**Kick-off: TIG welding robot on a floor track**

Our customer rents welding equipment to fabrication shops. Its clients weld frames and girders in short runs and want a robot for a few weeks at a time. Units are moved often, set up on unfamiliar floors, and run by people who are new to them. We need a six-axis TIG welding robot arm with filler wire, travelling on a floor track. Plan for 200 systems a year.

**Reach and load**
- 2,010 mm from the base axis to the wrist centre.
- 6 kg at the tool flange, centred up to 100 mm ahead of its face and 100 mm off its axis.
- Tool flange to ISO 9409-1-63-4-M6.
- Repeatability of ±0.1 mm at the wrist.

**Movement**
- Track travel of at least 1,900 mm, at 450 mm/s or more.
- Base rotation of at least ±150°, wrist bend ±110°, tool roll ±180°.
- Base and shoulder at 140°/s or more.
- No axis may sink or drift when power fails.

**Welding**
- 180 A at 35% duty, in argon, with high-frequency arc start. Neither the welding current nor the start pulse may get into the arm.
- 1.0 mm filler wire from standard 15 kg spools: 280 mm diameter, 100 mm wide, 52 mm bore.

**Site**
- Indoor concrete floors, up to 5 mm out of level under the track.
- Grinding dust is normal.
- Track footprint within 3,400 × 850 mm. The welding supply may stand beside it.
- The complete system, with its supply, must weigh no more than 1,000 kg, so that a site forklift can handle it.

The existing control cabinet stays. It has seven 220 V three-phase servo outputs and 24 V auxiliary outputs, and stands outside the fence. The welding supply runs on 380 V three-phase.

Choice of processes and suppliers is open.

---

## Reach and what it costs in torque

The links add up to the reach: 195 mm from base axis to shoulder, 800 mm of upper arm, and a forearm set 200 mm above the elbow axis and 995 mm long. 195 + 800 + √(200² + 995²) = 2,010 mm.

The worst static case is everything stretched level. With estimated link masses, the sum of mass times lever about the shoulder is 97 kg m, or 950 N m. About the elbow it is 25 kg m, or 250 N m. At the wrist, 6 kg sits √(214² + 100²) = 236 mm from the bend axis. That is 14 N m, plus 2 N m for the wrist itself.

| Axis | Needs | Motor × ratio × efficiency | Reducer rating |
|---|---|---|---|
| J1 base | about 155 kg m² to 165°/s | 8.34 × 107.6 × 0.8 ≈ 715 N m | 980 N m |
| J2 shoulder | 950 N m | 11.5 × 121 × 0.85 ≈ 1,180 N m | 1,225 N m |
| J3 elbow | 250 N m | 3.18 × 126 × 0.85 ≈ 340 N m | 412 N m |
| J4 forearm roll | 16 N m | 0.64 × 80 × 0.68 ≈ 35 N m | 76 N m |
| J5 wrist bend | 16 N m | 0.32 × 87.5 × 0.68 ≈ 19 N m | 25 N m |
| J6 tool roll | 6 N m | 0.32 × 61.8 × 0.6 ≈ 12 N m | 16 N m |

J1 carries no weight, so acceleration sizes it. Its 1,790 N m peak brings the stretched arm to speed in 2.88 rad/s × 155 / 1,790 = 0.25 s. J2 at 165°/s turns its motor at 27.5 × 121 = 3,330 rpm, under the 3,500 limit.

## Choices that shape the machine

| Choice | Taken | Rejected, and why |
|---|---|---|
| Torch supply | Hose through the J4 axis and the hollow wrist | Outside hose: forearm and tool roll would wrap it round the arm, where it catches on the work |
| J5 and J6 motors | In the root of the fork | Behind the elbow: two nested drive tubes, each over half a metre long, would turn round the hose inside the forearm, and every J4 move would turn J5 and J6 too. The price of the fork is 1.3 kg at 0.6 m, 8 N m on J3 |
| Upper arm | Ductile iron | Aluminium: 590 N and 250 N m at the elbow bend this section about 0.08 mm in iron, 0.19 mm in aluminium |
| Track drive | Rack and pinion | A 25 mm screw of 25 mm lead, 2.2 m between bearings, whirls near 620 rpm on plain supports, or 260 mm/s. A 40 mm screw of 40 mm lead is fast enough but puts over 20 kg of steel in rotation |

## Getting cables through a turning base

J1 uses a hollow cycloidal reducer, so its motor stands beside the axis. A 28-tooth pinion drives an 82-tooth centre gear on the reducer's input sleeve. A still tube, 62 mm in bore, takes the harness and welding lead up the middle.

Below it, each bundle lies in a free spiral in the hollow base. The shortest has 1,000 mm between clips, so 165° of rotation twists it 165° a metre. At J4, 155° over 865 mm gives 179° a metre.

## Upper arm and elbow

The arm is a hollow casting, about 170 × 100 mm at the waist with 8 mm walls. It bows backward because the elbow's cable cover overlaps it sideways and must pass in front when the forearm folds down. The harness runs inside it; the welding lead is clipped outside.

The wire feeder sits on the elbow, behind the J4 drive, so the hose enters the forearm in a straight line.

## A wrist with a hose in it

J4 runs on its strain wave unit and a four-point bearing 68 mm ahead. If that pair alone took the static moment of 177 N m, the front bearing would see 2.6 kN against its 9.4 kN rating.

J5 is driven by a belt under the left fork cover. J6 uses a belt under the right cover, a mitre pair on the J5 axis, a spur pair and a hollow reducer. The hose ends on a still stem, and the torch turns round it, so J6 does not twist the hose.

A phenolic mount with a 5 mm floor separates torch from flange. A phenolic stay keeps the stem from turning, a PTFE sleeve covers the stem through the wrist, and acetal bushes insulate the wire inlet.

## A straight track on a welded bed

Two box beams stand on five sleepers. Welding moves them, and the 3 m bed is longer than our mill. The rail and rack seats are therefore cast in steel-filled epoxy against one ground master.

J2's peak of 2,950 N m, plus some 2.6 kN of push at the shoulder, 0.55 m above the guide blocks, gives about 4,400 N m of tipping. Across a corner of their 480 × 430 mm pattern that is 6.9 kN on one block, plus 1 kN of weight, against 38.7 kN. The drive's rated 1,400 N takes 415 kg to 500 mm/s in 0.15 s.

The hanger's shim sets the pinion's mesh. Dividers in the drag chain keep welding cables from the robot's.

## Materials and processes at 200 a year

This volume pays for sand patterns, not dies.

| Pieces | Material | Process and what it asks |
|---|---|---|
| Base | Cast iron | Sand cast, milled; draft, 3 mm stock on faces |
| Turret, upper arm | Ductile iron | Sand cast with cores, milled |
| Elbow, fork, wrist body, four covers | Aluminium A356 | Sand cast, milled; covers have 4 mm walls |
| Forearm tube, J4 hub and nose, pulleys | Aluminium 6061-T6 | Turned; fits kept concentric |
| Gears and pinions | 16MnCr5 | Hobbed, case-hardened, ground |
| Bed, carriage, risers | S235 | Sawn or cut, welded or milled |
| Plates and brackets | Mostly S235 | Laser-cut, some bent |
| Torch mount, stay | Phenolic laminate | Turned, milled |
| Spool guard | PC | Thermoformed |

Motors, reducers, bearings, rails, rack, chain, feeder, torch and supply are bought. All seven motors have brakes and encoders; the six in the arm have absolute ones.

## Assembly and service

The bed is welded, levelled and anchored before its seats are cast. Rails, drive and carriage follow. The arm is built on a stand with its sole open, harnesses are pulled in, then it is craned onto pinned risers.

Wrist belts are tensioned in slots under the fork covers. The encoder cell changes through a hatch. Gauge pins and a key restore the zero of each arm joint.

## Check against the brief

| Target | Verdict |
|---|---|
| Reach 2,010 mm | Met |
| 6 kg at the stated offsets | Met for static torque on estimated masses; J5 is tightest, 16 of 19 N m |
| ISO flange | Met: four M6 on 63 mm, 40 mm recess |
| ±0.1 mm | Open: on reversal the rack's 0.24 mm play alone exceeds the 0.2 mm band |
| Travel 1,900 mm; 450 mm/s | Met: 2,130 mm between limit switch points; 500 mm/s |
| ±150°, ±110°, ±180° | Met: ±165°, ±130°, ±205° |
| 140°/s | Met: 165°/s |
| Hold without power | Brakes fitted; J2's must hold 950 / 121 = 7.9 N m, to be specified and tested |
| 180 A at 35% | Torch and supply are rated 200 A, at a duty their makers must confirm; the 25 mm² lead sees 180 × √0.35 = 106 A, of about 180 A in free air |
| Arm insulated from welding current and arc start | Torch insulated for 10 kV; check the supply's pulse against it, then test |
| Standard spool | Met: 52 mm hub; 280 × 100 mm fits the 320 × 134 mm guard |
| Floor 5 mm out | Met: levelling screws have 5.9 mm before they sit flush |
| Dust | Seals and gaskets fitted, but no covers on rails and rack yet; to be tested |
| 3,400 × 850 mm | Met: 3,018 × 760 mm, chain bend included |
| 1,000 kg | Met on partly estimated masses: 880 to 950 kg; weigh it, and lighten the bed if over. The bed still needs lifting points |
| Cabinet and mains | Seven 220 V motors and a 380 V supply fit; the cabinet must give J2 11 A, to be confirmed |

Weak spots:
- Play in the J1 gear pair is 0.24 mm at an 82 mm radius. Through 36.75:1 it appears as 0.16 mm at full reach when direction reverses. The rack's play passes on in full. Both need a closer mesh, or every point a one-sided approach.
- The torch mount is rigid. A crash is sensed only by motor current, whose trip level must be worked out.
- The outside welding lead can be snagged and needs a guard.
- The risers trap the sole plate, so work on the base spirals means lifting the arm off.
- Each new site must bring the bed back to the level at which its seats were cast; the tolerance for this is still to be set.
- Torsion life of the harnesses, the welding lead and the torch hose is untested; cycle them at full twist before release.

design.py (build123d, millimetres) builds the pieces and their assembly, and ends with product, the parts list, where each made piece names the folder of its shop programs. Its other words: bodies: what moves as one, the first standing still; joins: how the copies of a body hold; joints: a tree, each at 0 in the pose drawn; holds_by: the pair that keeps a setting, or hand, or load; stops: copies that meet at the end of a range; couples: gears, screws, belts and cables; cables: drawn only; order: each copy with the way it comes from, and how far; show: about six seconds of the product at work; stands: false if it is held, hung or bolted down; mounted: what a wall, door or bench holds; beside: lies by the product; yearly: how many are made in a year; spec: the ratings, loads, sizes and flows of such a product; drives: what moves each axis; tools: tool points with their payload; unit: two parts of one bought reducer or screw; harnesses: wires and cables with their ends, holds and runs, cut to length. Part 1 of 6:

FILE: design.py
"""Six-axis TIG welding robot of 2,010 mm reach and 6 kg payload, with filler wire, on a floor track.

Each link has a frame of its own: x forward, y to the robot's left, z up, with the upper arm upright and the forearm level.
A place across an axis is (y, z) for x, (x, z) for y and (x, y) for z.
An outline is a counter-clockwise chain of circles (u, v, radius) joined by tangents; a negative radius is a hollow.
A turned profile is a list of (diameter, height) or (diameter, height, chamfer).
"""

import math
from bisect import bisect
from functools import cache
from itertools import accumulate
from typing import NamedTuple

from build123d import *


class Holes(NamedTuple):
    """Like holes in the face that looks toward out at level. kind: through, ream, pin (reamed, blind), flat (blind, flat floor), tap (blind) or nut (tapped through). sink: diameter and height of a counterbore above that face."""
    out: str
    level: float
    spots: list
    d: float
    depth: float
    kind: str = "through"
    sink: tuple = None


class Seat(NamedTuple):
    """A round machined seat: its floor at level, height of metal above that, the diameter that is already open, and its lead-in if it is a fit."""
    out: str
    level: float
    at: tuple
    d: float
    height: float
    rough: float = 0
    lead: float = None


class Flat(NamedTuple):
    """A milled face at level over box (u0, v0, u1, v1), with the height of metal above it and the radius of its corners."""
    out: str
    level: float
    box: tuple
    height: float
    corner: float = 32


class Servo(NamedTuple):
    """An AC servo with brake and absolute encoder. sockets: (distance behind the flange, diameter) for power and encoder."""
    square: float
    flange: float
    stator: float
    length: float
    pilot: float
    pilot_height: float
    circle: float
    screw: float
    shaft: float
    shaft_length: float
    sockets: tuple = ()


class Cycloid(NamedTuple):
    """A two-stage cycloidal reducer, measured from the seat of its flange."""
    outer: float
    flange: float
    pilot: float
    back: float
    case_top: float
    carrier: float
    output: float
    case_circle: float
    case_screw: float
    out_circle: float
    out_screw: float
    sleeve: float


class Wave(NamedTuple):
    """A hollow strain wave unit, measured from the seat of its flange."""
    outer: float
    flange: float
    circle: float
    screw: float
    case: float
    depth: float
    output: float
    tail: float
    bore: float
    shaft: float
    out_d: float
    out_circle: float
    out_count: int
    out_screw: float
    in_d: float
    in_circle: float
    in_screw: float


def polar(r, angle, at=(0, 0)):
    return at[0] + r * math.cos(math.radians(angle)), at[1] + r * math.sin(math.radians(angle))


def ring(circle, count, start=0, at=(0, 0)):
    return [polar(circle / 2, start + 360 * k / count, at) for k in range(count)]


def grid(us, vs):
    return [(u, v) for u in us for v in vs]


def oblong(u0, v0, u1, v1, r):
    return [(u0 + r, v0 + r, r), (u1 - r, v0 + r, r), (u1 - r, v1 - r, r), (u0 + r, v1 - r, r)]


def inset(outline, by):
    return [(u, v, r - by) for u, v, r in outline]


def belt_span(length, a, b):
    """Centre distance of an HTD 5M belt on pulleys of a and b teeth."""
    rest, step = length - BELT_PITCH * (a + b) / 2, BELT_PITCH * (b - a) / (2 * math.pi)
    return (rest + math.sqrt(rest ** 2 - 8 * step ** 2)) / 4


# ---- Standards
MID = (0, 0)
PITCH = {3: 0.5, 4: 0.7, 5: 0.8, 6: 1, 8: 1.25, 10: 1.5, 12: 1.75, 16: 2}  # ISO coarse threads
CLEAR = {3: 3.4, 4: 4.5, 5: 5.5, 6: 6.6, 8: 9, 10: 11, 12: 13.5, 16: 18}  # ISO 273
HEAD = {3: 5.5, 4: 7, 5: 8.5, 6: 10, 8: 13, 10: 16, 12: 18, 16: 24}  # ISO 4762
SOCKET = {3: 2.5, 4: 3, 5: 4, 6: 5, 8: 6, 10: 8, 12: 10, 16: 14}
BUTTON_SOCKET = {3: 2, 4: 2.5, 5: 3, 6: 4}  # ISO 7380
DRAFT = 1.5
STOCK = 3  # machining stock on castings
EDGE_BREAK = 0.3  # on cut edges that a hand meets
WASHER = (6.4, 12, 1.6)  # ISO 7089, M6
PLAY, MILLED_PLAY = 0.04, 0.16  # comes off each spigot; off one in a large milled seat
PRESS = 0.02  # interference of a large bearing ring; a small one has half
BOND = 0.03  # play for retaining compound, where warm aluminium would let go of an outer ring
BELT_PITCH, BELT_WIDTH, BELT_LAND, BELT_BACK = 5, 9, 0.57, 1.2  # HTD 5M
GROOVE_WIDTH, GROOVE_DEPTH = 3.175, 2.2

SHOULDER = (195, 450)
UPPER_ARM, ELBOW_OFFSET, FOREARM, FLANGE = 800, 200, 995, 114
POSE = {"J1": 0, "J2": 45, "J3": 24, "J4": -22, "J5": -8, "J6": 0}
LIMITS = {"J1": (-165, 165), "J2": (-75, 135), "J3": (-160, 80), "J4": (-155, 155), "J5": (-130, 130), "J6": (-205, 205)}
OVERRUN = 3  # degrees from a software limit to the buffer
BUFFER_D, BUFFER_LENGTH, PIN_D, PIN_GRIP = 35, 26, 25, 34  # polyurethane sleeves on the solid stop pins of J1 to J3
STOP_PIN = [(0, -PIN_GRIP), (PIN_D + 2 * PRESS, -PIN_GRIP, 1), (PIN_D + 2 * PRESS, BUFFER_LENGTH, 1), (0, BUFFER_LENGTH)]
ZERO_PIN, ZERO_BOSS, ZERO_KEY = 8, 22, 10  # each axis is mastered by a gauge pin or key that enters both of its links at 0 degrees


def zero_notch(out, level, depth, start, end):
    """A notch for the gauge key, from start to end along the first axis across."""
    return Flat(out, level, (start, -ZERO_KEY / 2, end, ZERO_KEY / 2), depth, 4.5)


# ---- Motors and reducers
SERVO_130 = Servo(130, 12, 138, 194, 110, 5, 145, 8, 22, 55, ((112, 26), (168, 16)))
SERVO_130_SHORT = SERVO_130._replace(stator=120, length=176, sockets=((104, 26), (150, 16)))
SERVO_80 = Servo(80, 8, 128, 168, 70, 3, 90, 6, 19, 35, ((96, 20), (146, 16)))
SERVO_60 = Servo(60, 7, 76, 104, 50, 2.5, 70, 5, 14, 30, ((58, 16), (89, 16)))
SERVO_40 = Servo(40, 5, 76, 100, 30, 2.5, 46, 4, 8, 25)
RV_125 = Cycloid(221, 22, 186, 26, 40, 160, 48, 204, 10, 130, 10, 40)
RV_42 = Cycloid(159, 20, 136, 22, 35, 118, 43, 148, 6, 88, 8, 35)
WAVE_32 = Wave(147, 11, 132, 5, 115, 32.5, 25, 39.5, 36, 44, 97, 72, 12, 5, 54, 45, 4)
WAVE_20 = Wave(95, 8, 84, 3, 74, 25.5, 19, 31.5, 21, 26, 62, 46, 8, 4, 34, 27.5, 3)
WAVE_17 = Wave(84, 7, 74, 3, 64, 28.5, 20, 35.5, 19, 24, 54, 40, 12, 3, 32, 25.5, 3)

# ---- Base
FOOT, FOOT_HEIGHT, FOOT_CORNER, FOOT_BOLTS = 370, 27, 18, 320
COLUMN_D, BASE_HEIGHT, BASE_WALL = 346, 166, 13
BASE_WELL, BASE_DECK, J1_SEAT = 94, 78, 100  # floor of the well round the reducer, underside of the deck, seat of the carrier
BOX_FACE, BOX_HALF, BOX_TOP = -262, 112, 142
BOX_MOUTH = oblong(-88, 18, 88, 120, 14)
BASE_TUNNEL = oblong(-80, 22, 80, 70, 12)
FOOT_OUTLINE = oblong(-FOOT / 2, -FOOT / 2, FOOT / 2, FOOT / 2, FOOT_CORNER)
FOOT_HOLES = Holes("+z", 24, grid((-FOOT_BOLTS / 2, FOOT_BOLTS / 2), (-FOOT_BOLTS / 2, FOOT_BOLTS / 2)), 18, 24, sink=(28, 5))
FOOT_PINS = grid((170,), (-132, 132))
PLATE_SPOTS = grid((-98, 98), (16, 70, 122))

# ---- J1: hollow cycloidal reducer, centre gear and pinion
J1_CARRIER_D, J1_PILOT_D, J1_FLANGE_D, J1_BORE = 176, 210, 250, 73
J1_FLANGE, J1_TOP = (120, 145), 173
J1_CARRIER_SPOTS, J1_CASE_SPOTS, J1_GEAR_SPOTS, J1_TUBE_SPOTS = ring(142, 9, 20), ring(233, 12, 10), ring(106, 6), ring(88, 4, 45)
J1_MODULE, J1_PINION_TEETH, J1_GEAR_TEETH, J1_RATIO = 2, 28, 82, 36.75
J1_MOTOR_ANGLE = 145
J1_MOTOR_AT = polar(J1_MODULE * (J1_PINION_TEETH + J1_GEAR_TEETH) / 2, J1_MOTOR_ANGLE)
J1_MOTOR_SPOTS = ring(SERVO_130.circle, 4, J1_MOTOR_ANGLE + 45, J1_MOTOR_AT)
J1_GEAR_Z, J1_BEARING_Z, J1_SEAL_Z = 183, 205, 217
J1_BUFFER_AT, J1_BUFFER_FACE, J1_LUG = (138, 0), BASE_HEIGHT + 6, (-150, 0, 17)
MOTOR_RING, CARRIER_RING, TUBE_RING, HUB_RING, RING_RECESS = (105, 2.5), (120, 2), (70, 2), (20, 2), 1.6  # O-rings that shut in the grease, squeezed by a fifth
ARM_CLIP_ANGLE, LEAD_CLIP_ANGLE, BASE_CLIP_R, CLIP_SPACER = 128, 146, 112, 25  # each clip starts a spiral of cable round the J1 axis
BASE_CLIPS = [polar(BASE_CLIP_R, angle) for angle in (ARM_CLIP_ANGLE, LEAD_CLIP_ANGLE)]
BASE_DRAINS = Holes("+z", BASE_WELL, ring(280, 4, 45), 8, BASE_WELL - BASE_DECK + STOCK)  # hold the casting on the mill, then drain the well
EARTH_COLLAR, EARTH_HEIGHT = 4, 14
BASE_EARTH = Holes("+z", BOX_TOP - 2, [(-232, 70)], 6, 10, "tap", (24, 2))
GALLERY_D, GALLERY_FLOOR, GREASE_WAY, GREASE_WELL, GREASE_Z, GREASE_FACE = 116, 96, 12, 50, 89, 169  # old grease leaves under the reducer, through a rib to a plug in front
GREASE_OUTLET = Holes("+x", GREASE_FACE, [(0, GREASE_Z)], 16, 14, "tap", (24, 4))
GREASE_DRILLING = Holes("+x", GREASE_FACE, GREASE_OUTLET.spots, GREASE_WAY, GREASE_FACE - GREASE_WELL - 3)
SOLE_D, SOLE_RECESS, SOLE_SPOTS = 350, 7, [polar(168, angle) for angle in (30, 150, 210, 330)]  # the plate that shuts the base from below
RATING_PLATE, RATING_SHEET = oblong(-250, -92, -205, -22, 3), 0.76
CARRIER_SEAT = Seat("+z", J1_SEAT, MID, J1_CARRIER_D, 4, 62, 1)
BASE_CUTS = [
    Flat("-z", 0, (-300, -215, 215, 215), STOCK),
    Seat("-z", SOLE_RECESS, MID, SOLE_D + 2, SOLE_RECESS, 316),
    Holes("-z", SOLE_RECESS, SOLE_SPOTS, 5, 8, "tap"),
    Seat("-z", BASE_DECK, MID, 246, STOCK, 62),
    Seat("-z", BASE_DECK + RING_RECESS, MID, 76, RING_RECESS, 62),
    Holes("-z", BASE_DECK, J1_TUBE_SPOTS, 5, 10, "tap"),
    Holes("-z", BASE_DECK, BASE_CLIPS, 6, 10, "tap"),
    Holes("-z", 0, FOOT_PINS, 12, FOOT_HEIGHT, "ream"),
    Holes("-z", 0, grid((-135, 135), (-171, 171)), 10, FOOT_HEIGHT, "nut"),  # lifting threads
    Seat("+z", J1_SEAT + 4, MID, 204, STOCK, 62),
    CARRIER_SEAT,
    Seat("+z", J1_SEAT - RING_RECESS, MID, CARRIER_RING[0] + 2 * CARRIER_RING[1], RING_RECESS, 62),
    Seat("+z", GALLERY_FLOOR, MID, GALLERY_D, J1_SEAT - RING_RECESS - GALLERY_FLOOR, 62),
    Holes("+z", GALLERY_FLOOR, [(GREASE_WELL, 0)], GREASE_WAY + 2, 14, "flat"),
    Seat("+z", BASE_DECK - 1, MID, 70.5, 19, 62),
    zero_notch("+z", BASE_HEIGHT - 6, 6, 146, 182),
    Holes("+z", J1_SEAT, J1_CARRIER_SPOTS, CLEAR[12], J1_SEAT - BASE_DECK),
    FOOT_HOLES,
    BASE_EARTH,
    Flat("-x", BOX_FACE, (-140, -30, 140, 170), 7),
    Holes("-x", BOX_FACE, PLATE_SPOTS, 5, 10, "tap"),
    GREASE_OUTLET,
]

# ---- Turret
DRUM_BOTTOM, DRUM_TOP, DRUM_LOW_D, DRUM_D, DRUM_KNEE = 170, 295, 348, 392, 235
HUB2_D, HUB2_LEFT, HUB2_RIGHT, J2_MOTOR_Y = 244, 12, -70, 4
SHOULDER_ROWS = [  # z, rear, front, right, left, fullness, widest line
    (180, 42, 160, -95, 95, 2.6, 0), (215, 40, 196, -128, 145, 2.6, 0), (260, 38, 232, -128, 165, 2.8, 0), (305, 40, 266, -98, 162, 3, 0),
    (350, 52, 296, -66, 128, 3.4, 0), (400, 66, 318, -62, 78, 3.8, 0), (450, 78, 322, -60, 40, 4, 0), (490, 90, 306, -56, 14, 4, 0), (515, 110, 284, -48, 8, 4, 0)]
MOTOR_BAY, HUB2_RECESS = [(40, 366, 30), (236, 392, 56), (262, 570, 30), (40, 570, 30)], 184
HUB2_SPOTS = [polar(102, angle, SHOULDER) for angle in (45, 90, 135)]  # threads in the rim, for the user's clips
CABLE_ROOM = [(-128, -35, 40), (-72, -98, 52), (20, -112, 56), (98, -50, 58), (98, 62, 54), (52, 128, 34), (-32, 56, -44)]
ROOM_FLOOR, ROOM_ROOF, DOME_D, DOME_TOP = 186, 281, 212, 228
SHOULDER_ROOM = [(120, 250, 34), (172, 262, 26), (222, 312, 14), (110, 300, 26)]
BAY_WAY, BAY_WAY_D, BAY_FLOOR = (80, 52), 40, 335
FLANK_POCKET, FLANK_FLOOR = [(172, 284, 14), (224, 284, 14), (250, 340, 14), (172, 340, 14)], -86
TURRET_POCKETS = [  # even out the walls
    ([(-128, -35, 30), (-150, 4, 22)], "z", 212, ROOM_ROOF - 2), ([(52, 128, 30), (-52, 130, 30)], "z", 205, ROOM_ROOF - 2),
    ([(112, 300, 22), (236, 322, 14), (104, 342, 20)], "y", -38, -4), ([(122, 255, 30), (172, 266, 20), (170, 294, 20), (118, 294, 20)], "y", -66, 122)]
BAY_CLIP, BAY_CLIP_FACE, LEAD_WAY, LEAD_WAY_D = (92, 356), 36, (10, -16), 32
LID_OUTLINE = [(-164, -2, 22), (-153, -62, 22), (-118, -116, 22), (-112, -162, -14), (-80, -216, 18), (8, -216, 18), (8, -112, 18)]
LID_MOUTH = [(-138, -37, 20), (-100, -100, 24), (-58, -150, 20), (-14, -150, 16), (-14, -128, 16)]
LID_SPOTS = [(-172, 4), (-162, -68), (-122, -126), (-86, -222), (14, -222), (14, -108), (-78, -49)]
OUTLET = oblong(-100, 206, 28, DRUM_TOP + STOCK + 4, 14)
OUTLET_FACE = -236
OUTLET_ROOM = oblong(-84, 220, 60, 280, 12)
OUTLET_SPOTS = [(-90, 228), (-90, 276), (-40, 214), (12, 214)]
SPOOL_PAD, SPOOL_FACE = oblong(-92, 222, 8, 288, 14), 204
SPOOL_PAD_SPOTS = grid((-72, -12), (240, 270))
J2_BUFFER_R, J2_BUFFER_ANGLE, J2_LUG_D, LUG_WEB, LUG_END = 131, 105, 30, 32, -108
J2_ZERO = (0, -130)
J2_ZERO_HOLE = Holes("-y", LUG_END, [(SHOULDER[0], SHOULDER[1] + J2_ZERO[1])], ZERO_PIN, 14, "pin")
J2_PLUG_SPOTS = [polar(80, 90, SHOULDER)]
J1_PLUG_SPOTS, J1_PLUG_FACE = [(J1_MOTOR_AT[1], 250)], -168


def stop_lugs(joint, r, angle, d, sense, at=MID):
    """Outlines of the two lugs that a buffer at r and angle meets beyond the joint's limits, each with a web behind it."""
    gap, web = OVERRUN + 2 * math.degrees(math.asin((BUFFER_D + d) / (4 * r))), math.degrees(LUG_WEB / r)
    return [[(*polar(r, angle + sense * (limit + side * beyond), at), d / 2) for beyond in (gap, gap + web)] for limit, side in zip(LIMITS[joint], (-1, 1))]


TURRET_EYES = Holes("+z", DRUM_TOP + 2 * STOCK, [(58, -165), (104, -148), (58, 174)], CLEAR[8], DRUM_TOP + 2 * STOCK - DRUM_BOTTOM)  # hold the casting on the mill
J1_CASE_SEAT, J2_CASE_SEAT = Seat("-z", J1_TOP + 1, MID, J1_PILOT_D, 29, 178, 1), Seat("-y", HUB2_RIGHT + 28, SHOULDER, RV_125.pilot, 28, 176, 1)
TURRET_CUTS = [
    Seat("-z", J1_FLANGE[1], MID, 268, STOCK + 2, 200),
    J1_CASE_SEAT,
    Seat("-z", J1_BEARING_Z + 10, MID, 100 + BOND, 11, 76, 0.5),  # the bearing comes pressed on the sleeve, so its outer ring slides in
    Seat("-z", J1_SEAL_Z, MID, 93, 2, 76),
    Seat("-z", J1_SEAL_Z + 8, MID, 85, 8, 76, 0.5),
    Holes("-z", J1_FLANGE[1], J1_CASE_SPOTS, 10, 17, "tap"),
    Seat("-z", J1_BUFFER_FACE, J1_BUFFER_AT, BUFFER_D + 3, J1_BUFFER_FACE - J1_FLANGE[1]),
    Holes("-z", J1_BUFFER_FACE, [J1_BUFFER_AT], PIN_D, PIN_GRIP, "ream"),
    zero_notch("-z", DRUM_BOTTOM + 5, 7, 161, 186),
    Flat("+z", DRUM_TOP, (-230, -270, 32, 230), STOCK + 8, 25),
    Seat("+z", DRUM_TOP - 7, J1_MOTOR_AT, SERVO_130.pilot, 7, 70, 1),
    Holes("+z", DRUM_TOP, J1_MOTOR_SPOTS, 8, 15, "tap"),
    Seat("+z", ROOM_ROOF - 1, LEAD_WAY, LEAD_WAY_D, DRUM_TOP - ROOM_ROOF + 1),
    Holes("+z", DRUM_TOP, LID_SPOTS, 5, 8, "tap"),
    Seat("-y", HUB2_RIGHT, SHOULDER, 228, STOCK, 176),
    J2_CASE_SEAT,
    Holes("-y", HUB2_RIGHT, ring(RV_125.case_circle, 16, 0, SHOULDER), 10, 20, "tap"),
    J2_ZERO_HOLE,
    Flat("-y", OUTLET_FACE, (-130, 180, 60, 325), STOCK),
    Holes("-y", OUTLET_FACE, OUTLET_SPOTS, 5, 10, "tap"),
    Seat("+y", J2_MOTOR_Y, SHOULDER, HUB2_RECESS, HUB2_LEFT - J2_MOTOR_Y, 50),
    Holes("+y", HUB2_LEFT, HUB2_SPOTS, 6, 10, "tap"),
    Seat("+y", J2_MOTOR_Y - 7, SHOULDER, SERVO_130.pilot, 7, 50, 1),
    Seat("+y", J2_MOTOR_Y - 20, SHOULDER, 62, 13, 50, 0.5),
    Holes("+y", J2_MOTOR_Y, ring(SERVO_130.circle, 4, 45, SHOULDER), 8, 15, "tap"),
    Holes("+y", J2_MOTOR_Y, J2_PLUG_SPOTS, 10, 28, "nut"),
    Holes("+y", BAY_CLIP_FACE, [BAY_CLIP], 6, 10, "tap"),
    Flat("+y", SPOOL_FACE, (-120, 195, 36, 315), STOCK),
    Holes("+y", SPOOL_FACE, SPOOL_PAD_SPOTS, 8, 18, "tap"),
    Holes("-x", J1_PLUG_FACE, J1_PLUG_SPOTS, 10, 10, "tap", (18, 22)),
    Holes("-x", J1_PLUG_FACE, J1_PLUG_SPOTS, 8, 46),
]

# ---- Upper arm
ARM_MID, ARM_WALL, ARM_FACE, ARM_PILOT = -160, 8, -112, 6
ARM_ROWS = [  # z, rear, front, outer side, inner side, fullness, widest line
    (-120, -120, 120, -180, -116, 6, ARM_MID), (25, -123, 116, -186, -116, 6, ARM_MID), (100, -140, 72, -198, -117, 5, ARM_MID), (180, -164, 24, -212, -120, 4.5, ARM_MID),
    (300, -190, -14, -224, -124, 4.5, ARM_MID), (420, -196, -24, -226, -126, 4.5, ARM_MID), (560, -170, -2, -218, -124, 4.5, ARM_MID),
    (680, -128, 48, -202, -119, 5, ARM_MID), (775, -98, 90, -186, -116, 6, ARM_MID), (892, -92, 92, -180, -116, 6, ARM_MID)]
ARM_ROOM_ROWS = [(135, -150, 44, -204, -118, 4.5, ARM_MID), *ARM_ROWS[3:7], (668, -132, 40, -204, -120, 4.5, ARM_MID)]
ELBOW_AT = (0, UPPER_ARM)
LOWER_SCOOP, UPPER_SCOOP, SCOOP_FLOOR = [(0, 0, 88), (-72, 178, 46)], [(*ELBOW_AT, 64), (-62, 655, 40)], -146
J3_BUFFER_R, J3_BUFFER_ANGLE, J3_LUG_D = 100, -105, 26
J3_ZERO, J3_ZERO_FACE = polar(110, 200), -82
J2_BUFFER_AT, J3_BUFFER_AT = polar(J2_BUFFER_R, J2_BUFFER_ANGLE), polar(J3_BUFFER_R, J3_BUFFER_ANGLE, ELBOW_AT)
ARM_BOSSES, ARM_BOSS_FACE = [(-112, 300), (-100, 560)], -230  # for the clips of the welding lead
ARM_CLIPS, ARM_CLIP_ROOT, ARM_CLIP_FACE = [(-90, 172), (-78, 662)], -124, -156
ARM_PIN_HOLES = Holes("+y", ARM_FACE, [J2_BUFFER_AT, J3_BUFFER_AT], PIN_D, ARM_FACE - SCOOP_FLOOR, "ream")
ARM_ZERO_HOLES = Holes("+y", ARM_FACE, [J2_ZERO, (J3_ZERO[0], UPPER_ARM + J3_ZERO[1])], ZERO_PIN, ARM_FACE - ARM_MID + 4, "ream")
ARM_PLUGS = Holes("-y", SCOOP_FLOOR + STOCK, [MID, ELBOW_AT], 10, ARM_FACE - ARM_PILOT - SCOOP_FLOOR - STOCK, "nut")  # grease goes in here and out beside the motor
ARM_EARTH = Holes("-y", SCOOP_FLOOR + 1, [(-48, 84)], 6, 10, "tap", (20, 1))
ARM_DRAINS = Holes("+y", ARM_FACE, [(-74, 110), (-48, 682), (-66, 718)], 8, ARM_FACE - SCOOP_FLOOR)  # hold the casting on the mill, then drain the scoops
ARM_CUTS = [
    *[cut for at, unit in ((MID, RV_125), (ELBOW_AT, RV_42)) for cut in (
        Seat("+y", ARM_FACE, at, unit.outer + 12, STOCK),
        Seat("+y", ARM_FACE - ARM_PILOT, at, unit.carrier, ARM_PILOT, 0, 1),
        Seat("+y", ARM_FACE - ARM_PILOT - RING_RECESS, at, HUB_RING[0] + 2 * HUB_RING[1], RING_RECESS),
        Holes("+y", ARM_FACE - ARM_PILOT, ring(unit.out_circle, 12, 0, at), CLEAR[unit.out_screw], 28),
        Seat("-y", SCOOP_FLOOR + STOCK, at, unit.out_circle + 22, STOCK))],
    Holes("-y", ARM_BOSS_FACE, ARM_BOSSES, 6, 10, "tap", (32, STOCK)),
    Holes("-y", ARM_CLIP_FACE, ARM_CLIPS, 6, 10, "tap", (28, STOCK)),
    ARM_ZERO_HOLES,
    ARM_EARTH,
]

# ---- Elbow
J4_AT = (0, ELBOW_OFFSET)
WEB = [(0, 0, 106), (208, 98, 36), (224, 180, 20), (174, 180, 20), (144, 129, -10), (-32, 99, 20)]
WEB_LEFT, HUB3_RIGHT, J3_MOTOR_Y = 48, -75, -10
CUP = [(0, 0, 93), (166, 72, 30)]
CABLE_WAY, CABLE_WAY_D = (166, 72), 44
ELBOW_POCKETS = [([(110, -16, 14), (166, 72, 20), (70, 92, 12)], "y", -58, -20), ([(166, 72, 18), (216, 102, 14), (162, 110, 10)], "y", -76, 30)]  # even out the walls
BARREL_D, BARREL = 166, (150, 250)
J4_SEAT = 181.5
J4_BELT, J4_TEETH = 425, (25, 40)
J4_MOTOR_AT = (belt_span(J4_BELT, *J4_TEETH), ELBOW_OFFSET)
LUG, LUG_FACE = [(*J4_AT, 80), (*J4_MOTOR_AT, 58)], 160
J4_PLATE_SPOTS = [(J4_MOTOR_AT[0], ELBOW_OFFSET + v) for v in (-39, 39)]
BELT_COVER, BELT_COVER_BACK = [(*J4_AT, 78), (*J4_MOTOR_AT, 57)], 76
BELT_COVER_SPOTS = [(-68, 200), (66, 258), (66, 142), (178, 200)]
SIDE_COVER, SIDE_COVER_TOP = [(162, 78, 42), (207, 108, 34), (207, 242, 34), (146, 242, 34)], -132
SIDE_BOX, SIDE_FACE, LEDGE = inset(SIDE_COVER, -3), -90, 8  # the seat lies under the whole cover, and passes the belt cover as a ledge
BELT_BAY = oblong(SIDE_FACE + LEDGE, 116, 40, 320, 8)
SIDE_BOX_SPOTS, LEDGE_SPOTS = [(139, 55), (204, 73), (231, 140), (231, 215), (198, 266)], [(130, 259), (124, 195), (127, 128)]
SIDE_COVER_SPOTS = SIDE_BOX_SPOTS + LEDGE_SPOTS
GASKET, GASKET_GAP, GASKET_WIDTH = 1.5, 1.2, 6  # squeezed by a fifth
WAY_SEAT, WAY_GROMMET = 48, 12  # a slit rubber plug shuts the cable way round both harnesses
ARM_EYE, FOREARM_EYE = (166, 63, 10.5), (166, 81, 9.5)  # place and diameter
GLAND_AT, J3_PLUG_SPOTS, RIM_CLIP = (176, 226), ring(104, 2), (70, 106)
FEEDER_PAD, FEEDER_PAD_SPOTS = 115, grid((-22, 40), (-40, 22))
J4_CASE_THREADS = Holes("+x", J4_SEAT, ring(WAVE_32.circle, 12, 15, J4_AT), 5, 13, "tap")
ELBOW_CUTS = [
    Seat("-y", HUB3_RIGHT, MID, 170, STOCK, 126),
    Seat("-y", HUB3_RIGHT + 24, MID, RV_42.pilot, 24, 126, 1),
    Holes("-y", HUB3_RIGHT, ring(RV_42.case_circle, 16), 6, 17, "tap"),
    Holes("-y", J3_ZERO_FACE, [J3_ZERO], ZERO_PIN, 14, "pin"),
    Flat("-y", SIDE_FACE, (118, 20, 270, 130), STOCK, 25),
    Flat("-y", SIDE_FACE, (96, 44, 270, 300), STOCK, 25),
    Seat("-y", SIDE_FACE + WAY_GROMMET, CABLE_WAY, WAY_SEAT, WAY_GROMMET, CABLE_WAY_D, 1),
    Holes("-y", SIDE_FACE, SIDE_BOX_SPOTS, 4, 10, "tap"),
    Holes("-y", SIDE_FACE, LEDGE_SPOTS, 4, LEDGE, "nut"),
    Seat("+y", J3_MOTOR_Y, MID, 126, STOCK, 42),
    Seat("+y", J3_MOTOR_Y - 4, MID, SERVO_80.pilot, 4, 42, 0.5),
    Seat("+y", J3_MOTOR_Y - 16, MID, 50, 12, 42, 0.5),
    Holes("+y", J3_MOTOR_Y, ring(SERVO_80.circle, 4, 45), 6, 14, "tap"),
    Holes("+y", J3_MOTOR_Y, J3_PLUG_SPOTS, 10, 24, "nut"),
    Holes("+y", WEB_LEFT, [RIM_CLIP], 6, 10, "tap"),
    Flat("-x", BARREL[0], (SIDE_FACE + LEDGE + 2, 120, 235, 380), 15, 40),
    Seat("-x", LUG_FACE + 9, J4_MOTOR_AT, 56, 19),
    Holes("-x", BARREL[0], ring(SERVO_60.circle, 4, 45, J4_MOTOR_AT), 10, LUG_FACE - BARREL[0]),  # clear the tips of the motor's screws
    Holes("-x", BARREL[0], BELT_COVER_SPOTS[:1], 4, 10, "tap"),
    Holes("-x", BARREL[0], BELT_COVER_SPOTS[1:], 4, 18, "nut"),
    Holes("-x", BARREL[0], J4_PLATE_SPOTS, 5, 18, "nut"),
    Seat("+x", BARREL[1], J4_AT, BARREL_D + 6, STOCK + 2, 138),
    Seat("+x", J4_SEAT, J4_AT, WAVE_32.outer + 1, BARREL[1] - J4_SEAT, 106),
    Seat("+x", J4_SEAT - 14, J4_AT, WAVE_32.case, 14, 106, 0),
    Flat("+x", LUG_FACE, (J4_MOTOR_AT[0] - 37, 130, 215, 270), 8, 10),
    Flat("+z", FEEDER_PAD, (-90, -100, 62, 80), 5, 16),
    Holes("+z", FEEDER_PAD, FEEDER_PAD_SPOTS, 8, 16, "tap"),
]

# ---- Forearm
J4_OUT = J4_SEAT + WAVE_32.output
J4_BEARING_X, NOSE_END, COLLAR, TUBE_END = 258, 268, (270, 282), 490
HUB_SPOTS = ring(128, 8, 22.5)
FORK_SCREW_R, FORK_SCREW_LEAN, FORK_SCREW_GRIP = 62, 15, 12  # the screws lean outward, so that a straight driver passes the collar
FORK_SCREWS = [Rot(22.5 + 45 * k, 0, 0) * Pos(TUBE_END, FORK_SCREW_R, 0) * Rot(0, 0, -FORK_SCREW_LEAN) for k in range(8)]
TUBE_POCKET, FORK_THREAD = Holes("-x", -FORK_SCREW_GRIP, [MID], CLEAR[6], FORK_SCREW_GRIP + 1, sink=(11, 18)), Holes("-x", -1, [MID], 6, 16, "tap")
FORK_DOWEL = (64, 0)
TUBE_BORE, TUBE_FLAT = 101.6, 61
TUBE_PROFILE = [(TUBE_BORE, COLLAR[1] + 5), (106, COLLAR[1] + 5), (106, COLLAR[1], 0.5), (150, COLLAR[1], 1), (150, 292), (138, 318), (130, 400), (122, 440), (122, 454),
                (146, 484), (146, TUBE_END, 0.5), (110 - MILLED_PLAY, TUBE_END), (110 - MILLED_PLAY, TUBE_END + 4, 0.5), (TUBE_BORE, TUBE_END + 4, 1)]
TUBE_FACET, TUBE_CLIP = (318, 452), (446, 0)
WRIST_AT = (FOREARM, 0)
FORK_ROWS = [  # x, bottom, top, left, right, fullness, widest line
    (TUBE_END - 2 * STOCK, -73, 73, -73, 73, 2, 0), (505, -74, 86, -78, 78, 2.4, 0), (535, -72, 108, -82, 82, 3.4, 0), (575, -68, 118, -82, 82, 4.5, 0), (640, -58, 117, -82, 82, 5.5, 0),
    (715, -38, 106, -82, 82, 6, 0), (790, -32, 94, -82, 82, 6, 0), (880, -44, 79, -82, 82, 6, 0), (970, -58, 63, -82, 82, 6, 0), (1054, -59, 59, -82, 82, 6, 0)]
CHEEK, CHEEK_LEFT, CHEEK_RIGHT, CHEEK_WALL, POCKET_FLOOR, FORK_COVER_TOP = 84, 44, -65, 7, 70, 114
FORK_COVER = [(*WRIST_AT, 55), (636, 76, 36), (570, 80, 31), (570, 40, 31), (690, -391, -400)]
FORK_COVER_SPOTS = [(546, 60), (605, 104), (605, 16), (745, 88), (700, 16), (860, 70), (860, -14), (945, 56), (945, -36)]
SLOT_START, SLOT_LEAN, NOSE_D = 654, 22, 116
MOTOR_ROOM = [(545, -14, 30), (596, -14, 28), (636, 76, 22), (562, 76, 22)]
WRIST_MOTOR_Z, J5_BELT, J5_TEETH, J6_BELT, J6_TEETH = 60, 955, (16, 28), 825, (16, 16)
J5_MOTOR_AT = (FOREARM - math.sqrt(belt_span(J5_BELT, *J5_TEETH) ** 2 - WRIST_MOTOR_Z ** 2), WRIST_MOTOR_Z)
J6_MOTOR_AT = (FOREARM - math.sqrt(belt_span(J6_BELT, *J6_TEETH) ** 2 - WRIST_MOTOR_Z ** 2), WRIST_MOTOR_Z)
MOTOR_WINDOW, PLATE_BED, PLATE_SCREW = oblong(553, 37, 652, 83, 5), (550, 22, 656, 98), 30
J5_SEAT = 51
J5_CASE_HOLES = Holes("+y", J5_SEAT, ring(WAVE_20.circle, 12, 15, WRIST_AT), 3, J5_SEAT - CHEEK_LEFT, "nut")
J5_CASE_SEAT, J5_BEARING_SEAT = Seat("+y", CHEEK_LEFT - 1, WRIST_AT, WAVE_20.case, 8, 0, 0.5), Seat("-y", CHEEK_RIGHT + 1, WRIST_AT, 100 + BOND, 20, 0, 0.5)
J5_ZERO, J5_ZERO_PIN = (60, -25), 6
J5_ZERO_HOLE = Holes("+y", CHEEK_LEFT + 12, [(FOREARM + J5_ZERO[0], J5_ZERO[1])], J5_ZERO_PIN, 12, "ream")
HOSE_WAY, HOSE_BUSH, HOSE_BORE = 62, (632, 656), 22  # a rubber bush shuts the motor room and keeps the torch hose off the casting
FORK_STUDS = [Holes(out, side * (POCKET_FLOOR + 2), grid((667,), (64, 88)), 8, POCKET_FLOOR + 2) for out, side in (("+y", 1), ("-y", -1))]  # hold the casting on the mill
CHEEK_STUD = [Holes(out, face + side * CHEEK_WALL, [(900, 17)], 8, CHEEK_WALL, "nut")  # a third stud clamps both cheeks on a spacer; its holes are then plugged
              for out, side, face in (("+y", 1, CHEEK_LEFT), ("-y", -1, CHEEK_RIGHT))]
FORK_CUTS = [
    *[cut for out, side in (("+y", 1), ("-y", -1)) for cut in (
        Flat(out, side * CHEEK, (510, -85, 1080, 140), STOCK),
        Flat(out, side * POCKET_FLOOR, PLATE_BED, CHEEK - POCKET_FLOOR, 10),
        Holes(out, side * POCKET_FLOOR, grid((J5_MOTOR_AT[0], J6_MOTOR_AT[0]), (WRIST_MOTOR_Z - PLATE_SCREW, WRIST_MOTOR_Z + PLATE_SCREW)), 4, 9, "tap"),
        Holes(out, side * CHEEK, FORK_COVER_SPOTS, 4, 9, "tap"))],
    Seat("+y", J5_SEAT, WRIST_AT, WAVE_20.outer + 1, CHEEK - J5_SEAT),
    J5_CASE_SEAT,
    J5_ZERO_HOLE,
    J5_BEARING_SEAT,
    Seat("-x", TUBE_END, MID, 170, STOCK + 2, 90),
    Seat("-x", TUBE_END + 5, MID, 110, 5, 90, 0.5),
    Holes("-x", TUBE_END, [FORK_DOWEL], 6, 9, "pin"),
]

# ---- Wrist
WRIST_OUTLINE, WRIST_LEFT, WRIST_RIGHT, WRIST_FRONT = [(0, 0, 44), (66, -38, 9), (66, 38, 9)], 40, -62, 70.5
CHANNEL, CHANNEL_FLOOR = (-19, 26), 25
J6_SEAT = 80.5
J6_SEAL = (24, 27.5, 3)  # diameter, place and width
STAY, STAY_THICK, STAY_SPOTS = oblong(-14, -38, 14, 38, 6), 14, grid((0,), (-31, 31))  # an insulator that keeps the stem of the torch's swivel from turning
J6_PINION_TEETH, J6_GEAR_TEETH = 34, 42  # module 1
PINION_AT = (-(J6_PINION_TEETH + J6_GEAR_TEETH) / 2, 0)
MITRE_TEETH, MITRE_BACK = 20, 20  # module 1; from the apex to the back of the hub
WRIST_PLATE = oblong(WRIST_RIGHT, -47, WRIST_LEFT + 2, 47, 14)
WRIST_PLATE_SPOTS, TRUNNION_SPOTS = grid((-50, 31), (-37, 37)), ring(66, 6, 30)
J5_OUT_SPOTS = ring(WAVE_20.out_circle, 8)[1:]  # the pinion shaft lies over the eighth
DRIVER_HOLES = Holes("-y", WRIST_RIGHT, J5_OUT_SPOTS, 5, 47)
J5_BORE, J5_CAP = 22, 4  # reamed in line with the trunnion's seat: a cap shuts it at the gear room, and the spigot stands in it on the left
WRIST_PLUGS = Holes("+z", 42.5, [(8, -31), (42, -31)], 6, 8, "tap", (11, 5))  # grease for the mitre gears and the spur gears
WRIST_CUTS = [
    Flat("+y", WRIST_LEFT, (-70, -70, 100, 70), STOCK),
    Holes("+y", WRIST_LEFT, J5_OUT_SPOTS, CLEAR[4], 18),
    Seat("+y", WRIST_LEFT - 2, MID, 32, 2),
    Holes("+y", WRIST_LEFT, [J5_ZERO], J5_ZERO_PIN, 8, "pin"),
    Flat("-y", WRIST_RIGHT, (-70, -70, 100, 70), STOCK),
    Seat("-y", -24, MID, 30, 38, 0, 0.5),
    Holes("-y", -24, [MID], J5_BORE, WRIST_LEFT + 24, "ream"),
    Holes("-y", WRIST_RIGHT, TRUNNION_SPOTS, 4, 10, "tap"),
    Flat("-x", CHANNEL_FLOOR, (CHANNEL[0], -62, CHANNEL[1], 62), 70, 10),
    Holes("-x", CHANNEL_FLOOR, STAY_SPOTS, 4, 9, "tap"),
    Flat("+x", WRIST_FRONT, (-90, -75, 70, 75), 5),
    Seat("+x", 50, MID, WAVE_17.case, 20.5, 0, 0.5),  # pilots the J6 reducer, and so sets the mesh of the spur gears
    Seat("+x", 30.5, MID, 48, 19.5),
    Seat("+x", CHANNEL_FLOOR - 1, MID, J6_SEAL[0], 6.5, 0, 0),
    Seat("+x", 33, PINION_AT, 39, 37.5),
    Seat("+x", MITRE_BACK, PINION_AT, 24 + BOND, 13, 0, 0),
    Holes("+x", MITRE_BACK, [PINION_AT], 22, 14, "flat"),
    Holes("+x", WRIST_FRONT, WRIST_PLATE_SPOTS, 5, 13, "tap"),
    WRIST_PLUGS,
    Holes("+z", WRIST_PLUGS.level, WRIST_PLUGS.spots, 4.5, 33),
]

# ---- Covers
COVER_WALL, COVER_BOSS, COVER_GRIP, RIM_STOCK = 4, 14, 8, 2

# ---- Drive parts of J1 to J3
BACKLASH = 0.06  # of the module, off each gear
J1_TUBE = [(62, BASE_DECK - 5, 1.5), (100, BASE_DECK - 5, 0.5), (100, BASE_DECK), (70, BASE_DECK), (70, DOME_TOP + 3, 1), (62, DOME_TOP + 3, 1.5)]
J1_TUBE_CUTS = [Holes("-z", BASE_DECK - 5, J1_TUBE_SPOTS, CLEAR[5], 5)]
GEAR_WIDTH, GEAR_BORE, GEAR_GRIP = 18, 86, 11
GEAR_TIP = J1_MODULE * (J1_GEAR_TEETH + 2)
CENTRE_GEAR = [(GEAR_BORE, 0, 0.8), (GEAR_TIP, 0, 0.5), (GEAR_TIP, GEAR_WIDTH, 0.5), (GEAR_BORE, GEAR_WIDTH, 0.8)]
CENTRE_GEAR_CUTS = [Holes("+z", GEAR_GRIP, J1_GEAR_SPOTS, CLEAR[6], GEAR_GRIP, sink=(11, GEAR_WIDTH - GEAR_GRIP))]
PINION_FACE, PINION_FLOOR = (92, 114), 98
PINION_TIP = J1_MODULE * (J1_PINION_TEETH + 2)
J1_PINION = [(SERVO_130.shaft, 7, 0.8), (40, 7, 1), (40, PINION_FACE[0]), (PINION_TIP, PINION_FACE[0], 0.5), (PINION_TIP, PINION_FACE[1], 1), (32, PINION_FACE[1], 0.5), (32, PINION_FLOOR), (SERVO_130.shaft, PINION_FLOOR)]
KEY, KEY_SHAFT, KEY_HUB = 6, 3.5, 2.8  # DIN 6885, 6 x 6: width, depth in the shaft, depth in the hub
END_WASHER = [(CLEAR[8], 0), (30, 0, 0.5), (30, 4, 0.5), (CLEAR[8], 4)]
INPUT_GEAR = {SERVO_130: (62, 84, 26), SERVO_80: (48, 66, 22)}  # end of the sleeve, end of the teeth, diameter over the teeth
CORD, CORD_GROOVE, CORD_AT = 3, (2.5, 4), -8  # O-rings on the reducers' pilots

# ---- J4 parts
NOSE_START, NOSE_GRIP = J4_SEAT + WAVE_32.flange, 43
NOSE_BORE = 116 + PLAY / 2  # G7, without a shoulder: the support bearing's outer ring floats in it, so the reducer alone locates the forearm along J4
J4_NOSE = [(WAVE_32.case, NOSE_START, 0.5), (WAVE_32.outer, NOSE_START, 1), (WAVE_32.outer, BARREL[1] + 0.5), (162, BARREL[1] + 0.5, 0.5), (162, NOSE_END, 5), (NOSE_BORE, NOSE_END, 0.5),
           (NOSE_BORE, J4_OUT), (WAVE_32.case, J4_OUT - 1)]
NOSE_SPOTS, J4_NOTCH = ring(WAVE_32.circle, 12, 15), (-92, -66)
J4_NOSE_CUTS = [Holes("+x", NOSE_END, NOSE_SPOTS, 9.5, NOSE_END - NOSE_START - NOSE_GRIP, "flat"), Holes("-x", NOSE_START, NOSE_SPOTS, CLEAR[5], NOSE_GRIP),
                zero_notch("+x", NOSE_END - 6, 6, *J4_NOTCH)]
HUB_FLOOR, HUB_GRIP = J4_OUT + 10, 5.5
SNAP_RING = (97.5, 103.5, 1.5)  # bore, diameter and thickness; it holds the inner ring against the hub's shoulder
SNAP_GROOVE = (SNAP_RING[0], J4_BEARING_X - SNAP_RING[2] - 0.1, J4_BEARING_X)
J4_TUBE_D, TUBE_BUSH_D, TUBE_BUSH = 33.8, 40, (J4_OUT + 1.5, HUB_FLOOR - 1.5)  # the far end of the cable tube slides and turns in a bush in the hub
J4_TUBE_BUSH = [(J4_TUBE_D + 0.3, TUBE_BUSH[0], 1), (TUBE_BUSH_D + 3 * PRESS, TUBE_BUSH[0]), (TUBE_BUSH_D + 3 * PRESS, TUBE_BUSH[1], 0.5), (J4_TUBE_D + 0.3, TUBE_BUSH[1], 0.3)]
J4_HUB = [(46, J4_OUT - 1.5), (49 - PLAY, J4_OUT - 1.5, 0.3), (49 - PLAY, J4_OUT), (97, J4_OUT, 1), (97, J4_BEARING_X - 8), (100 + PRESS, J4_BEARING_X - 5), (100 + PRESS, J4_BEARING_X + 8), (104, J4_BEARING_X + 8),
          (104, COLLAR[0]), (150, COLLAR[0], 1), (150, COLLAR[1], 0.5), (106 - MILLED_PLAY, COLLAR[1]), (106 - MILLED_PLAY, COLLAR[1] + 4, 0.5), (84, COLLAR[1] + 4, 2), (84, HUB_FLOOR),
          (36, HUB_FLOOR), (36, TUBE_BUSH[1]), (TUBE_BUSH_D, TUBE_BUSH[1]), (TUBE_BUSH_D, TUBE_BUSH[0], 0.5), (46, TUBE_BUSH[0])]
J4_OUT_SPOTS = ring(WAVE_32.out_circle, WAVE_32.out_count)
J4_HUB_CUTS = [Holes("-x", J4_OUT, J4_OUT_SPOTS, CLEAR[5], 10), Holes("-x", COLLAR[0], HUB_SPOTS, 11, COLLAR[1] - COLLAR[0] - HUB_GRIP, "flat"), Holes("+x", COLLAR[1], HUB_SPOTS, CLEAR[6], HUB_GRIP),
               zero_notch("-x", COLLAR[0] + 5, 5, *J4_NOTCH)]
STANDOFF_HOLE = Holes("+z", 59, [TUBE_CLIP], CLEAR[6], 9, sink=(12, 2))
TUBE_CUTS = [Holes("-x", COLLAR[1], HUB_SPOTS, 6, 12, "tap"), Holes("+x", TUBE_END, [FORK_DOWEL], 6, 9, "pin"), STANDOFF_HOLE,
             *[Flat(out, side * TUBE_FLAT, (TUBE_FACET[0], -70, TUBE_FACET[1], 70), 9, 25) for out, side in (("+y", 1), ("-y", -1))]]
J4_TUBE_SPOTS, TUBE_PAD_D, TUBE_PAD = ring(48, 3, 90), 68, BELT_COVER_BACK - 2  # the tube's flange lies on a faced pad of the belt cover
J4_TUBE = [(30, TUBE_PAD - 4, 2), (60, TUBE_PAD - 4, 1), (60, TUBE_PAD), (J4_TUBE_D, TUBE_PAD), (J4_TUBE_D, HUB_FLOOR + 4, 0.5), (30, HUB_FLOOR + 4, 0.5)]
J4_TUBE_CUTS = [Holes("-x", TUBE_PAD - 4, J4_TUBE_SPOTS, CLEAR[4], 4)]
THIN_SHEET, SHEET, PANEL, THICK_PANEL = 1.52, 3.04, 4.76, 6.35  # 16 and 11 gauge; plates that give M4, and M5 or M6, a full diameter of thread
SLOT_TRAVEL = 4  # for tensioning the belts
J4_PLATE, WRIST_MOTOR_PLATE = oblong(-32, -48, 32, 48, 8), oblong(-23, -36, 23, 36, 9)
WRIST_PLATE_SLOTS = grid((0,), (-PLATE_SCREW, PLATE_SCREW))


class Pulley(NamedTuple):
    """An HTD 5M pulley with one flange; its mate has the flange on the other side. It sits on a shaft by a hub and a set screw, or on the input of a strain wave unit."""
    teeth: int
    face: tuple
    bore: float
    hub: tuple = None
    unit: Wave = None

    def tip(self):
        return round(self.teeth * BELT_PITCH / math.pi - 2 * BELT_LAND, 2)

    def profile(self):
        (low, high), tip, rim = self.face, self.tip(), round(self.tip() + 6)
        if self.unit:
            return [(self.unit.in_d, low, 0.3), (tip, low), (tip, high), (rim, high), (rim, high + RIM), (self.bore, high + RIM), (self.bore, 0), (self.unit.in_d, 0)]
        d, start = self.hub
        return [(self.bore, start, 0.3), (d, start, 0.5), (d, low - RIM), (rim, low - RIM), (rim, low), (tip, low), (tip, high), (self.bore, high, 0.3)]

    def screw_level(self):
        return (self.hub[1] + self.face[0] - RIM) / 2

    def cuts(self):
        if self.unit:
            return [Holes("+z", self.face[1] + RIM, ring(self.unit.in_circle, 6), CLEAR[self.unit.in_screw], self.face[1] + RIM)]
        return [Holes("+x", self.hub[0] / 2, [(0, self.screw_level())], 4, (self.hub[0] - self.bore) / 2 + 1, "nut")]


RIM, SHAFT_FLAT = 1.5, 0.5
J4_MOTOR_PULLEY, J4_PULLEY = Pulley(J4_TEETH[0], (22, 33.5), SERVO_60.shaft, (30, 9.5)), Pulley(J4_TEETH[1], (-2.5, 9), WAVE_32.bore, unit=WAVE_32)
SMALL_PULLEY, J5_PULLEY = Pulley(J5_TEETH[0], (14.5, 26), SERVO_40.shaft, (20, 5.5)), Pulley(J5_TEETH[1], (-5, 6.5), 16, unit=WAVE_20)
J4_BELT_X, WRIST_BELT_Y = 138.7, 90.6

# ---- Wrist parts
BEARINGS = {"6816": (80, 100, 10), "thin": (100, 116, 8), "6901": (12, 24, 6)}
JOURNAL = (MITRE_BACK, MITRE_BACK + 12)
MITRE_FACE, MITRE_HUB, MITRE_SCREW = 4.2, 15.5, 15.5
CROSS_SHOULDER, CROSS_END, J6_GEAR_FACE = 46.5, 66.5, (35, 44)
MITRE_END = [(0, 9), (7.99, 9, 0.5), (7.99, JOURNAL[0]), (12 + PRESS / 2, JOURNAL[0], 0.3), (12 + PRESS / 2, JOURNAL[1]), (15, JOURNAL[1])]
OUTER_JOURNAL = (37, 43)  # the cross shaft's second bearing stands next to the belt
CROSS_BEARINGS, PINION_BEARINGS = (JOURNAL[0], OUTER_JOURNAL[0]), (JOURNAL[0], sum(JOURNAL) / 2)
CROSS_SHAFT = [*MITRE_END[:4], (12 + PRESS / 2, PINION_BEARINGS[1]), (15, PINION_BEARINGS[1]), (15, OUTER_JOURNAL[0]), (12 + PRESS / 2, OUTER_JOURNAL[0]), (12 + PRESS / 2, CROSS_SHOULDER, 0.3),
               (7.98, CROSS_SHOULDER), (7.98, CROSS_END, 0.5), (0, CROSS_END)]
MITRE_FLAT = Flat("+x", 4 - SHAFT_FLAT, (-8, 12.5, 8, 18.5), SHAFT_FLAT, 2.4)
CROSS_SHAFT_CUTS = [MITRE_FLAT, Flat("+x", 4 - SHAFT_FLAT, (-8, 58, 8, 72), SHAFT_FLAT, 2.4)]

PINION_SHAFT = [*MITRE_END, (15, J6_GEAR_FACE[0]), (J6_PINION_TEETH + 2, J6_GEAR_FACE[0], 0.3), (J6_PINION_TEETH + 2, J6_GEAR_FACE[1], 0.5), (0, J6_GEAR_FACE[1])]
J6_TAIL = J6_SEAT - WAVE_17.tail
J6_GEAR = [(19, J6_GEAR_FACE[0]), (J6_GEAR_TEETH + 2, J6_GEAR_FACE[0], 0.5), (J6_GEAR_TEETH + 2, J6_TAIL + 2, 0.3), (WAVE_17.in_d, J6_TAIL + 2, 0.3), (WAVE_17.in_d, J6_TAIL), (19, J6_TAIL)]
J6_GEAR_SPOTS = ring(WAVE_17.in_circle, 6)
J6_GEAR_CUTS = [Holes("-z", J6_GEAR_FACE[0], J6_GEAR_SPOTS, CLEAR[3], J6_TAIL - J6_GEAR_FACE[0])]
TRUNNION_FACE, TRUNNION_SEAT, TRUNNION_END, TRUNNION_NOSE = PINION_AT[0] - WRIST_RIGHT, 28, 38, 46  # from the mitre gears' apex
TRUNNION = [(22, JOURNAL[0] - 2), (30 - PLAY, JOURNAL[0] - 2, 0.5), (30 - PLAY, TRUNNION_FACE), (85, TRUNNION_FACE, 0.5), (85, TRUNNION_SEAT), (80 + PRESS, TRUNNION_SEAT), (80 + PRESS, TRUNNION_END, 0.8),
            (34, TRUNNION_END), (34, TRUNNION_NOSE, 0.5), (24 + BOND, TRUNNION_NOSE, 0.3), (24 + BOND, JOURNAL[0]), (22, JOURNAL[0])]
CIRCLIP_GROOVE = (25.2, OUTER_JOURNAL[1], OUTER_JOURNAL[1] + 1.3)  # DIN 472, bore 24
TRUNNION_CUTS = [Holes("+z", TRUNNION_END - 4.5, TRUNNION_SPOTS, CLEAR[4], TRUNNION_END - 4.5 - TRUNNION_FACE, sink=(8, 4.5))]
SPIGOT_D, SPIGOT_RECESS = WAVE_20.shaft + 5 - PLAY / 2, Holes("+y", WRIST_LEFT + 1.5, [MID], 28, 2, "flat")  # centres the wrist in the J5 output
J5_SPIGOT = [(0, CHANNEL[1] + 1), (J5_BORE + 2 * PRESS, CHANNEL[1] + 1, 0.8), (J5_BORE + 2 * PRESS, WRIST_LEFT - 2), (SPIGOT_D, WRIST_LEFT - 2), (SPIGOT_D, SPIGOT_RECESS.level, 0.3), (0, SPIGOT_RECESS.level)]
J6_CASE_SPOTS = ring(WAVE_17.circle, 12, 15)
WRIST_PLATE_CUTS = [Seat("+x", WRIST_FRONT - 0.5, MID, WAVE_17.case, J6_SEAT - WRIST_FRONT + 0.5, 0, 0.5), Holes("+x", J6_SEAT, J6_CASE_SPOTS, 3, J6_SEAT - WRIST_FRONT, "nut"),
                    Holes("+x", J6_SEAT - 5.5, WRIST_PLATE_SPOTS, CLEAR[5], J6_SEAT - 5.5 - WRIST_FRONT, sink=(9.5, 5.5)), zero_notch("+x", J6_SEAT - 5, 5, -72, -44)]

# ---- Tool flange to ISO 9409-1-63-4-M6, and torch
J6_OUT = J6_SEAT + WAVE_17.output
FLANGE_D, FLANGE_SPOTS, FLANGE_PIN = 80, ring(63, 4, 45), polar(31.5, 90)
RECESS_D, RECESS_FLOOR = 40, FLANGE - 6  # H7; its wall stands as twelve lands between the screws, whose heads lie under its floor
J6_TUBE_D, J6_TUBE_BORE, J6_TUBE_HEAD, J6_TUBE_END = 18, 15, 22, RECESS_FLOOR - 1  # shuts the gear room off from the torch
J6_TUBE = [(J6_TUBE_BORE, CHANNEL_FLOOR + 1), (J6_TUBE_D, CHANNEL_FLOOR + 1, 0.8), (J6_TUBE_D, J6_OUT + 0.5), (J6_TUBE_HEAD + 2 * PRESS, J6_OUT + 0.5), (J6_TUBE_HEAD + 2 * PRESS, J6_TUBE_END, 0.3), (J6_TUBE_BORE, J6_TUBE_END, 0.5)]
TOOL_FLANGE = [(26, J6_OUT - 1.5), (29 - PLAY, J6_OUT - 1.5, 0.3), (29 - PLAY, J6_OUT), (FLANGE_D - PLAY, J6_OUT, 0.5), (FLANGE_D - PLAY, FLANGE, 0.5), (RECESS_D, FLANGE, 0.5), (RECESS_D, RECESS_FLOOR),
               (J6_TUBE_D, RECESS_FLOOR), (J6_TUBE_D, J6_TUBE_END), (J6_TUBE_HEAD, J6_TUBE_END), (J6_TUBE_HEAD, J6_OUT + 0.5, 0.3), (26, J6_OUT + 0.5)]
J6_OUT_SPOTS = ring(WAVE_17.out_circle, WAVE_17.out_count)
TOOL_FLANGE_CUTS = [Holes("+x", J6_OUT + 4, J6_OUT_SPOTS, CLEAR[3], 4, sink=(6, FLANGE - J6_OUT - 4)), Holes("+x", FLANGE, FLANGE_SPOTS, 6, FLANGE - J6_OUT, "nut"),
                    Holes("+x", FLANGE, [FLANGE_PIN], 6, FLANGE - J6_OUT, "ream"), zero_notch("-x", J6_OUT + 6, 6, -50, -33)]
TORCH_COLLAR, MOUNT_FLOOR, MOUNT_FLANGE, MOUNT_END, MOUNT_SCREWS = 34, FLANGE + 5, FLANGE + 11, 172, (142, 157)
TORCH_MOUNT = [(FLANGE_D, FLANGE - 4, 0.4), (85, FLANGE - 4), (85, MOUNT_FLANGE, 2), (50, MOUNT_FLANGE), (50, MOUNT_END - 7), (42, MOUNT_END), (TORCH_COLLAR, MOUNT_END, 1),
               (TORCH_COLLAR, MOUNT_FLOOR), (22, MOUNT_FLOOR), (22, FLANGE), (FLANGE_D, FLANGE)]  # its floor keeps the torch off the steel flange
TORCH_MOUNT_CUTS = [Holes("-x", FLANGE, FLANGE_SPOTS, CLEAR[6], MOUNT_FLANGE - FLANGE), Holes("-x", FLANGE, [FLANGE_PIN], 6, MOUNT_FLANGE - FLANGE, "ream"),
                    Holes("-z", -24, grid(MOUNT_SCREWS, (0,)), CLEAR[5], 8, sink=(11, 1))]
TORCH_THREADS = Holes("-z", -TORCH_COLLAR / 2, grid(MOUNT_SCREWS, (0,)), 5, 10, "flat")
NECK_D, NECK_BEND_X, NECK_BEND, NECK_RADIUS = 18, 430, 30, 45
TORCH_TAIL, STEM_D, STEM_END, GAS_BORE = 0, 12, 136, 8  # the torch turns on this stem, so that J6 does not twist the hose
STEM_FLATS, STEM_KEY, SLEEVE_D, SLEEVE_END = 12.1, (9, 16), 14, 125  # its hexagon lies in the stay, and its PTFE sleeve reaches from there into the torch
STEM_COLLAR = (15, 128, 132)  # diameter and ends; it keeps the stem in the torch
STEM_HEXAGON = [(*at, 1.9) for at in ring((STEM_FLATS - 2 * 1.9) / math.cos(math.radians(30)), 6)]
STAY_BACK, STAY_WINDOW = CHANNEL_FLOOR - STAY_THICK, inset(STEM_HEXAGON, -0.1)
STAY_CUTS = [Holes("+x", CHANNEL_FLOOR, STAY_SPOTS, CLEAR[4], STAY_THICK), Holes("+x", CHANNEL_FLOOR, [MID], STEM_D, STAY_THICK),
             Holes("+x", CHANNEL_FLOOR, [MID], SLEEVE_D + 0.5, CHANNEL_FLOOR - STEM_KEY[1] + 0.5, "flat")]
CONE_D, CONE_DEPTH, NIPPLE_COLLAR, NIPPLE_TAIL = 10, 1.7, 10.8, 8.8  # the hose's nut draws its nipple into a 60 degree seat in the stem, for current and gas
HOSE_END, NUT_SHOULDER, NUT_FACE = -6, -3, 7.5
LINER_D, LINER_BORE, LINER_START = 4, 1.5, NUT_SHOULDER  # the filler wire comes along the axis in a PTFE liner, with the gas round it
LINER_KNEE, LINER_SLANT, LINER_RADIUS = 128, 12, 100  # past the swivel it leaves the gas bore by a slanted drilling that it fills
GUIDE_BUSH_D, GUIDE_BUSH_LENGTH, GUIDE_START = 6, 20, 56  # liner and wire guide meet in one insulating bush, and the clamp holds a second
HEAD_LENGTH, CUP_LENGTH, CUP_BORE, STICK_OUT = 8, 30, 12.5, 7
GUIDE_OFFSET, GUIDE_ANGLE, GUIDE_RADIUS, GUIDE_AIM, GUIDE_BACK, GUIDE_CLAMP = 16, 50, 30, 2, 14, 423  # the wire meets the pool's edge, well clear of the tungsten

# ---- Feeder, spool and fittings
FEEDER_SHEET, FEEDER_BRACKET = 6.35, [(-250, -58, 12), (-60, -58, 12), (44, -42, 12), (44, 24, 12), (-60, 58, 12), (-250, 58, 12)]
FEEDER_SPOTS = grid((-240, -135), (-50, 50))
FEEDER_BOX, FEEDER_HALF, FEEDER_FLOOR = (-268, -50, 318), 76, FEEDER_PAD + FEEDER_SHEET
SPOOL_AT, SPOOL_D, SPOOL_WIDTH, SPOOL_BORE = (-36, 345), 280, 100, 52
SPOOL_SHEET, SPOOL_BEND, LINER_SHELF, SHELF_REACH = 4.76, 6, 528, 100
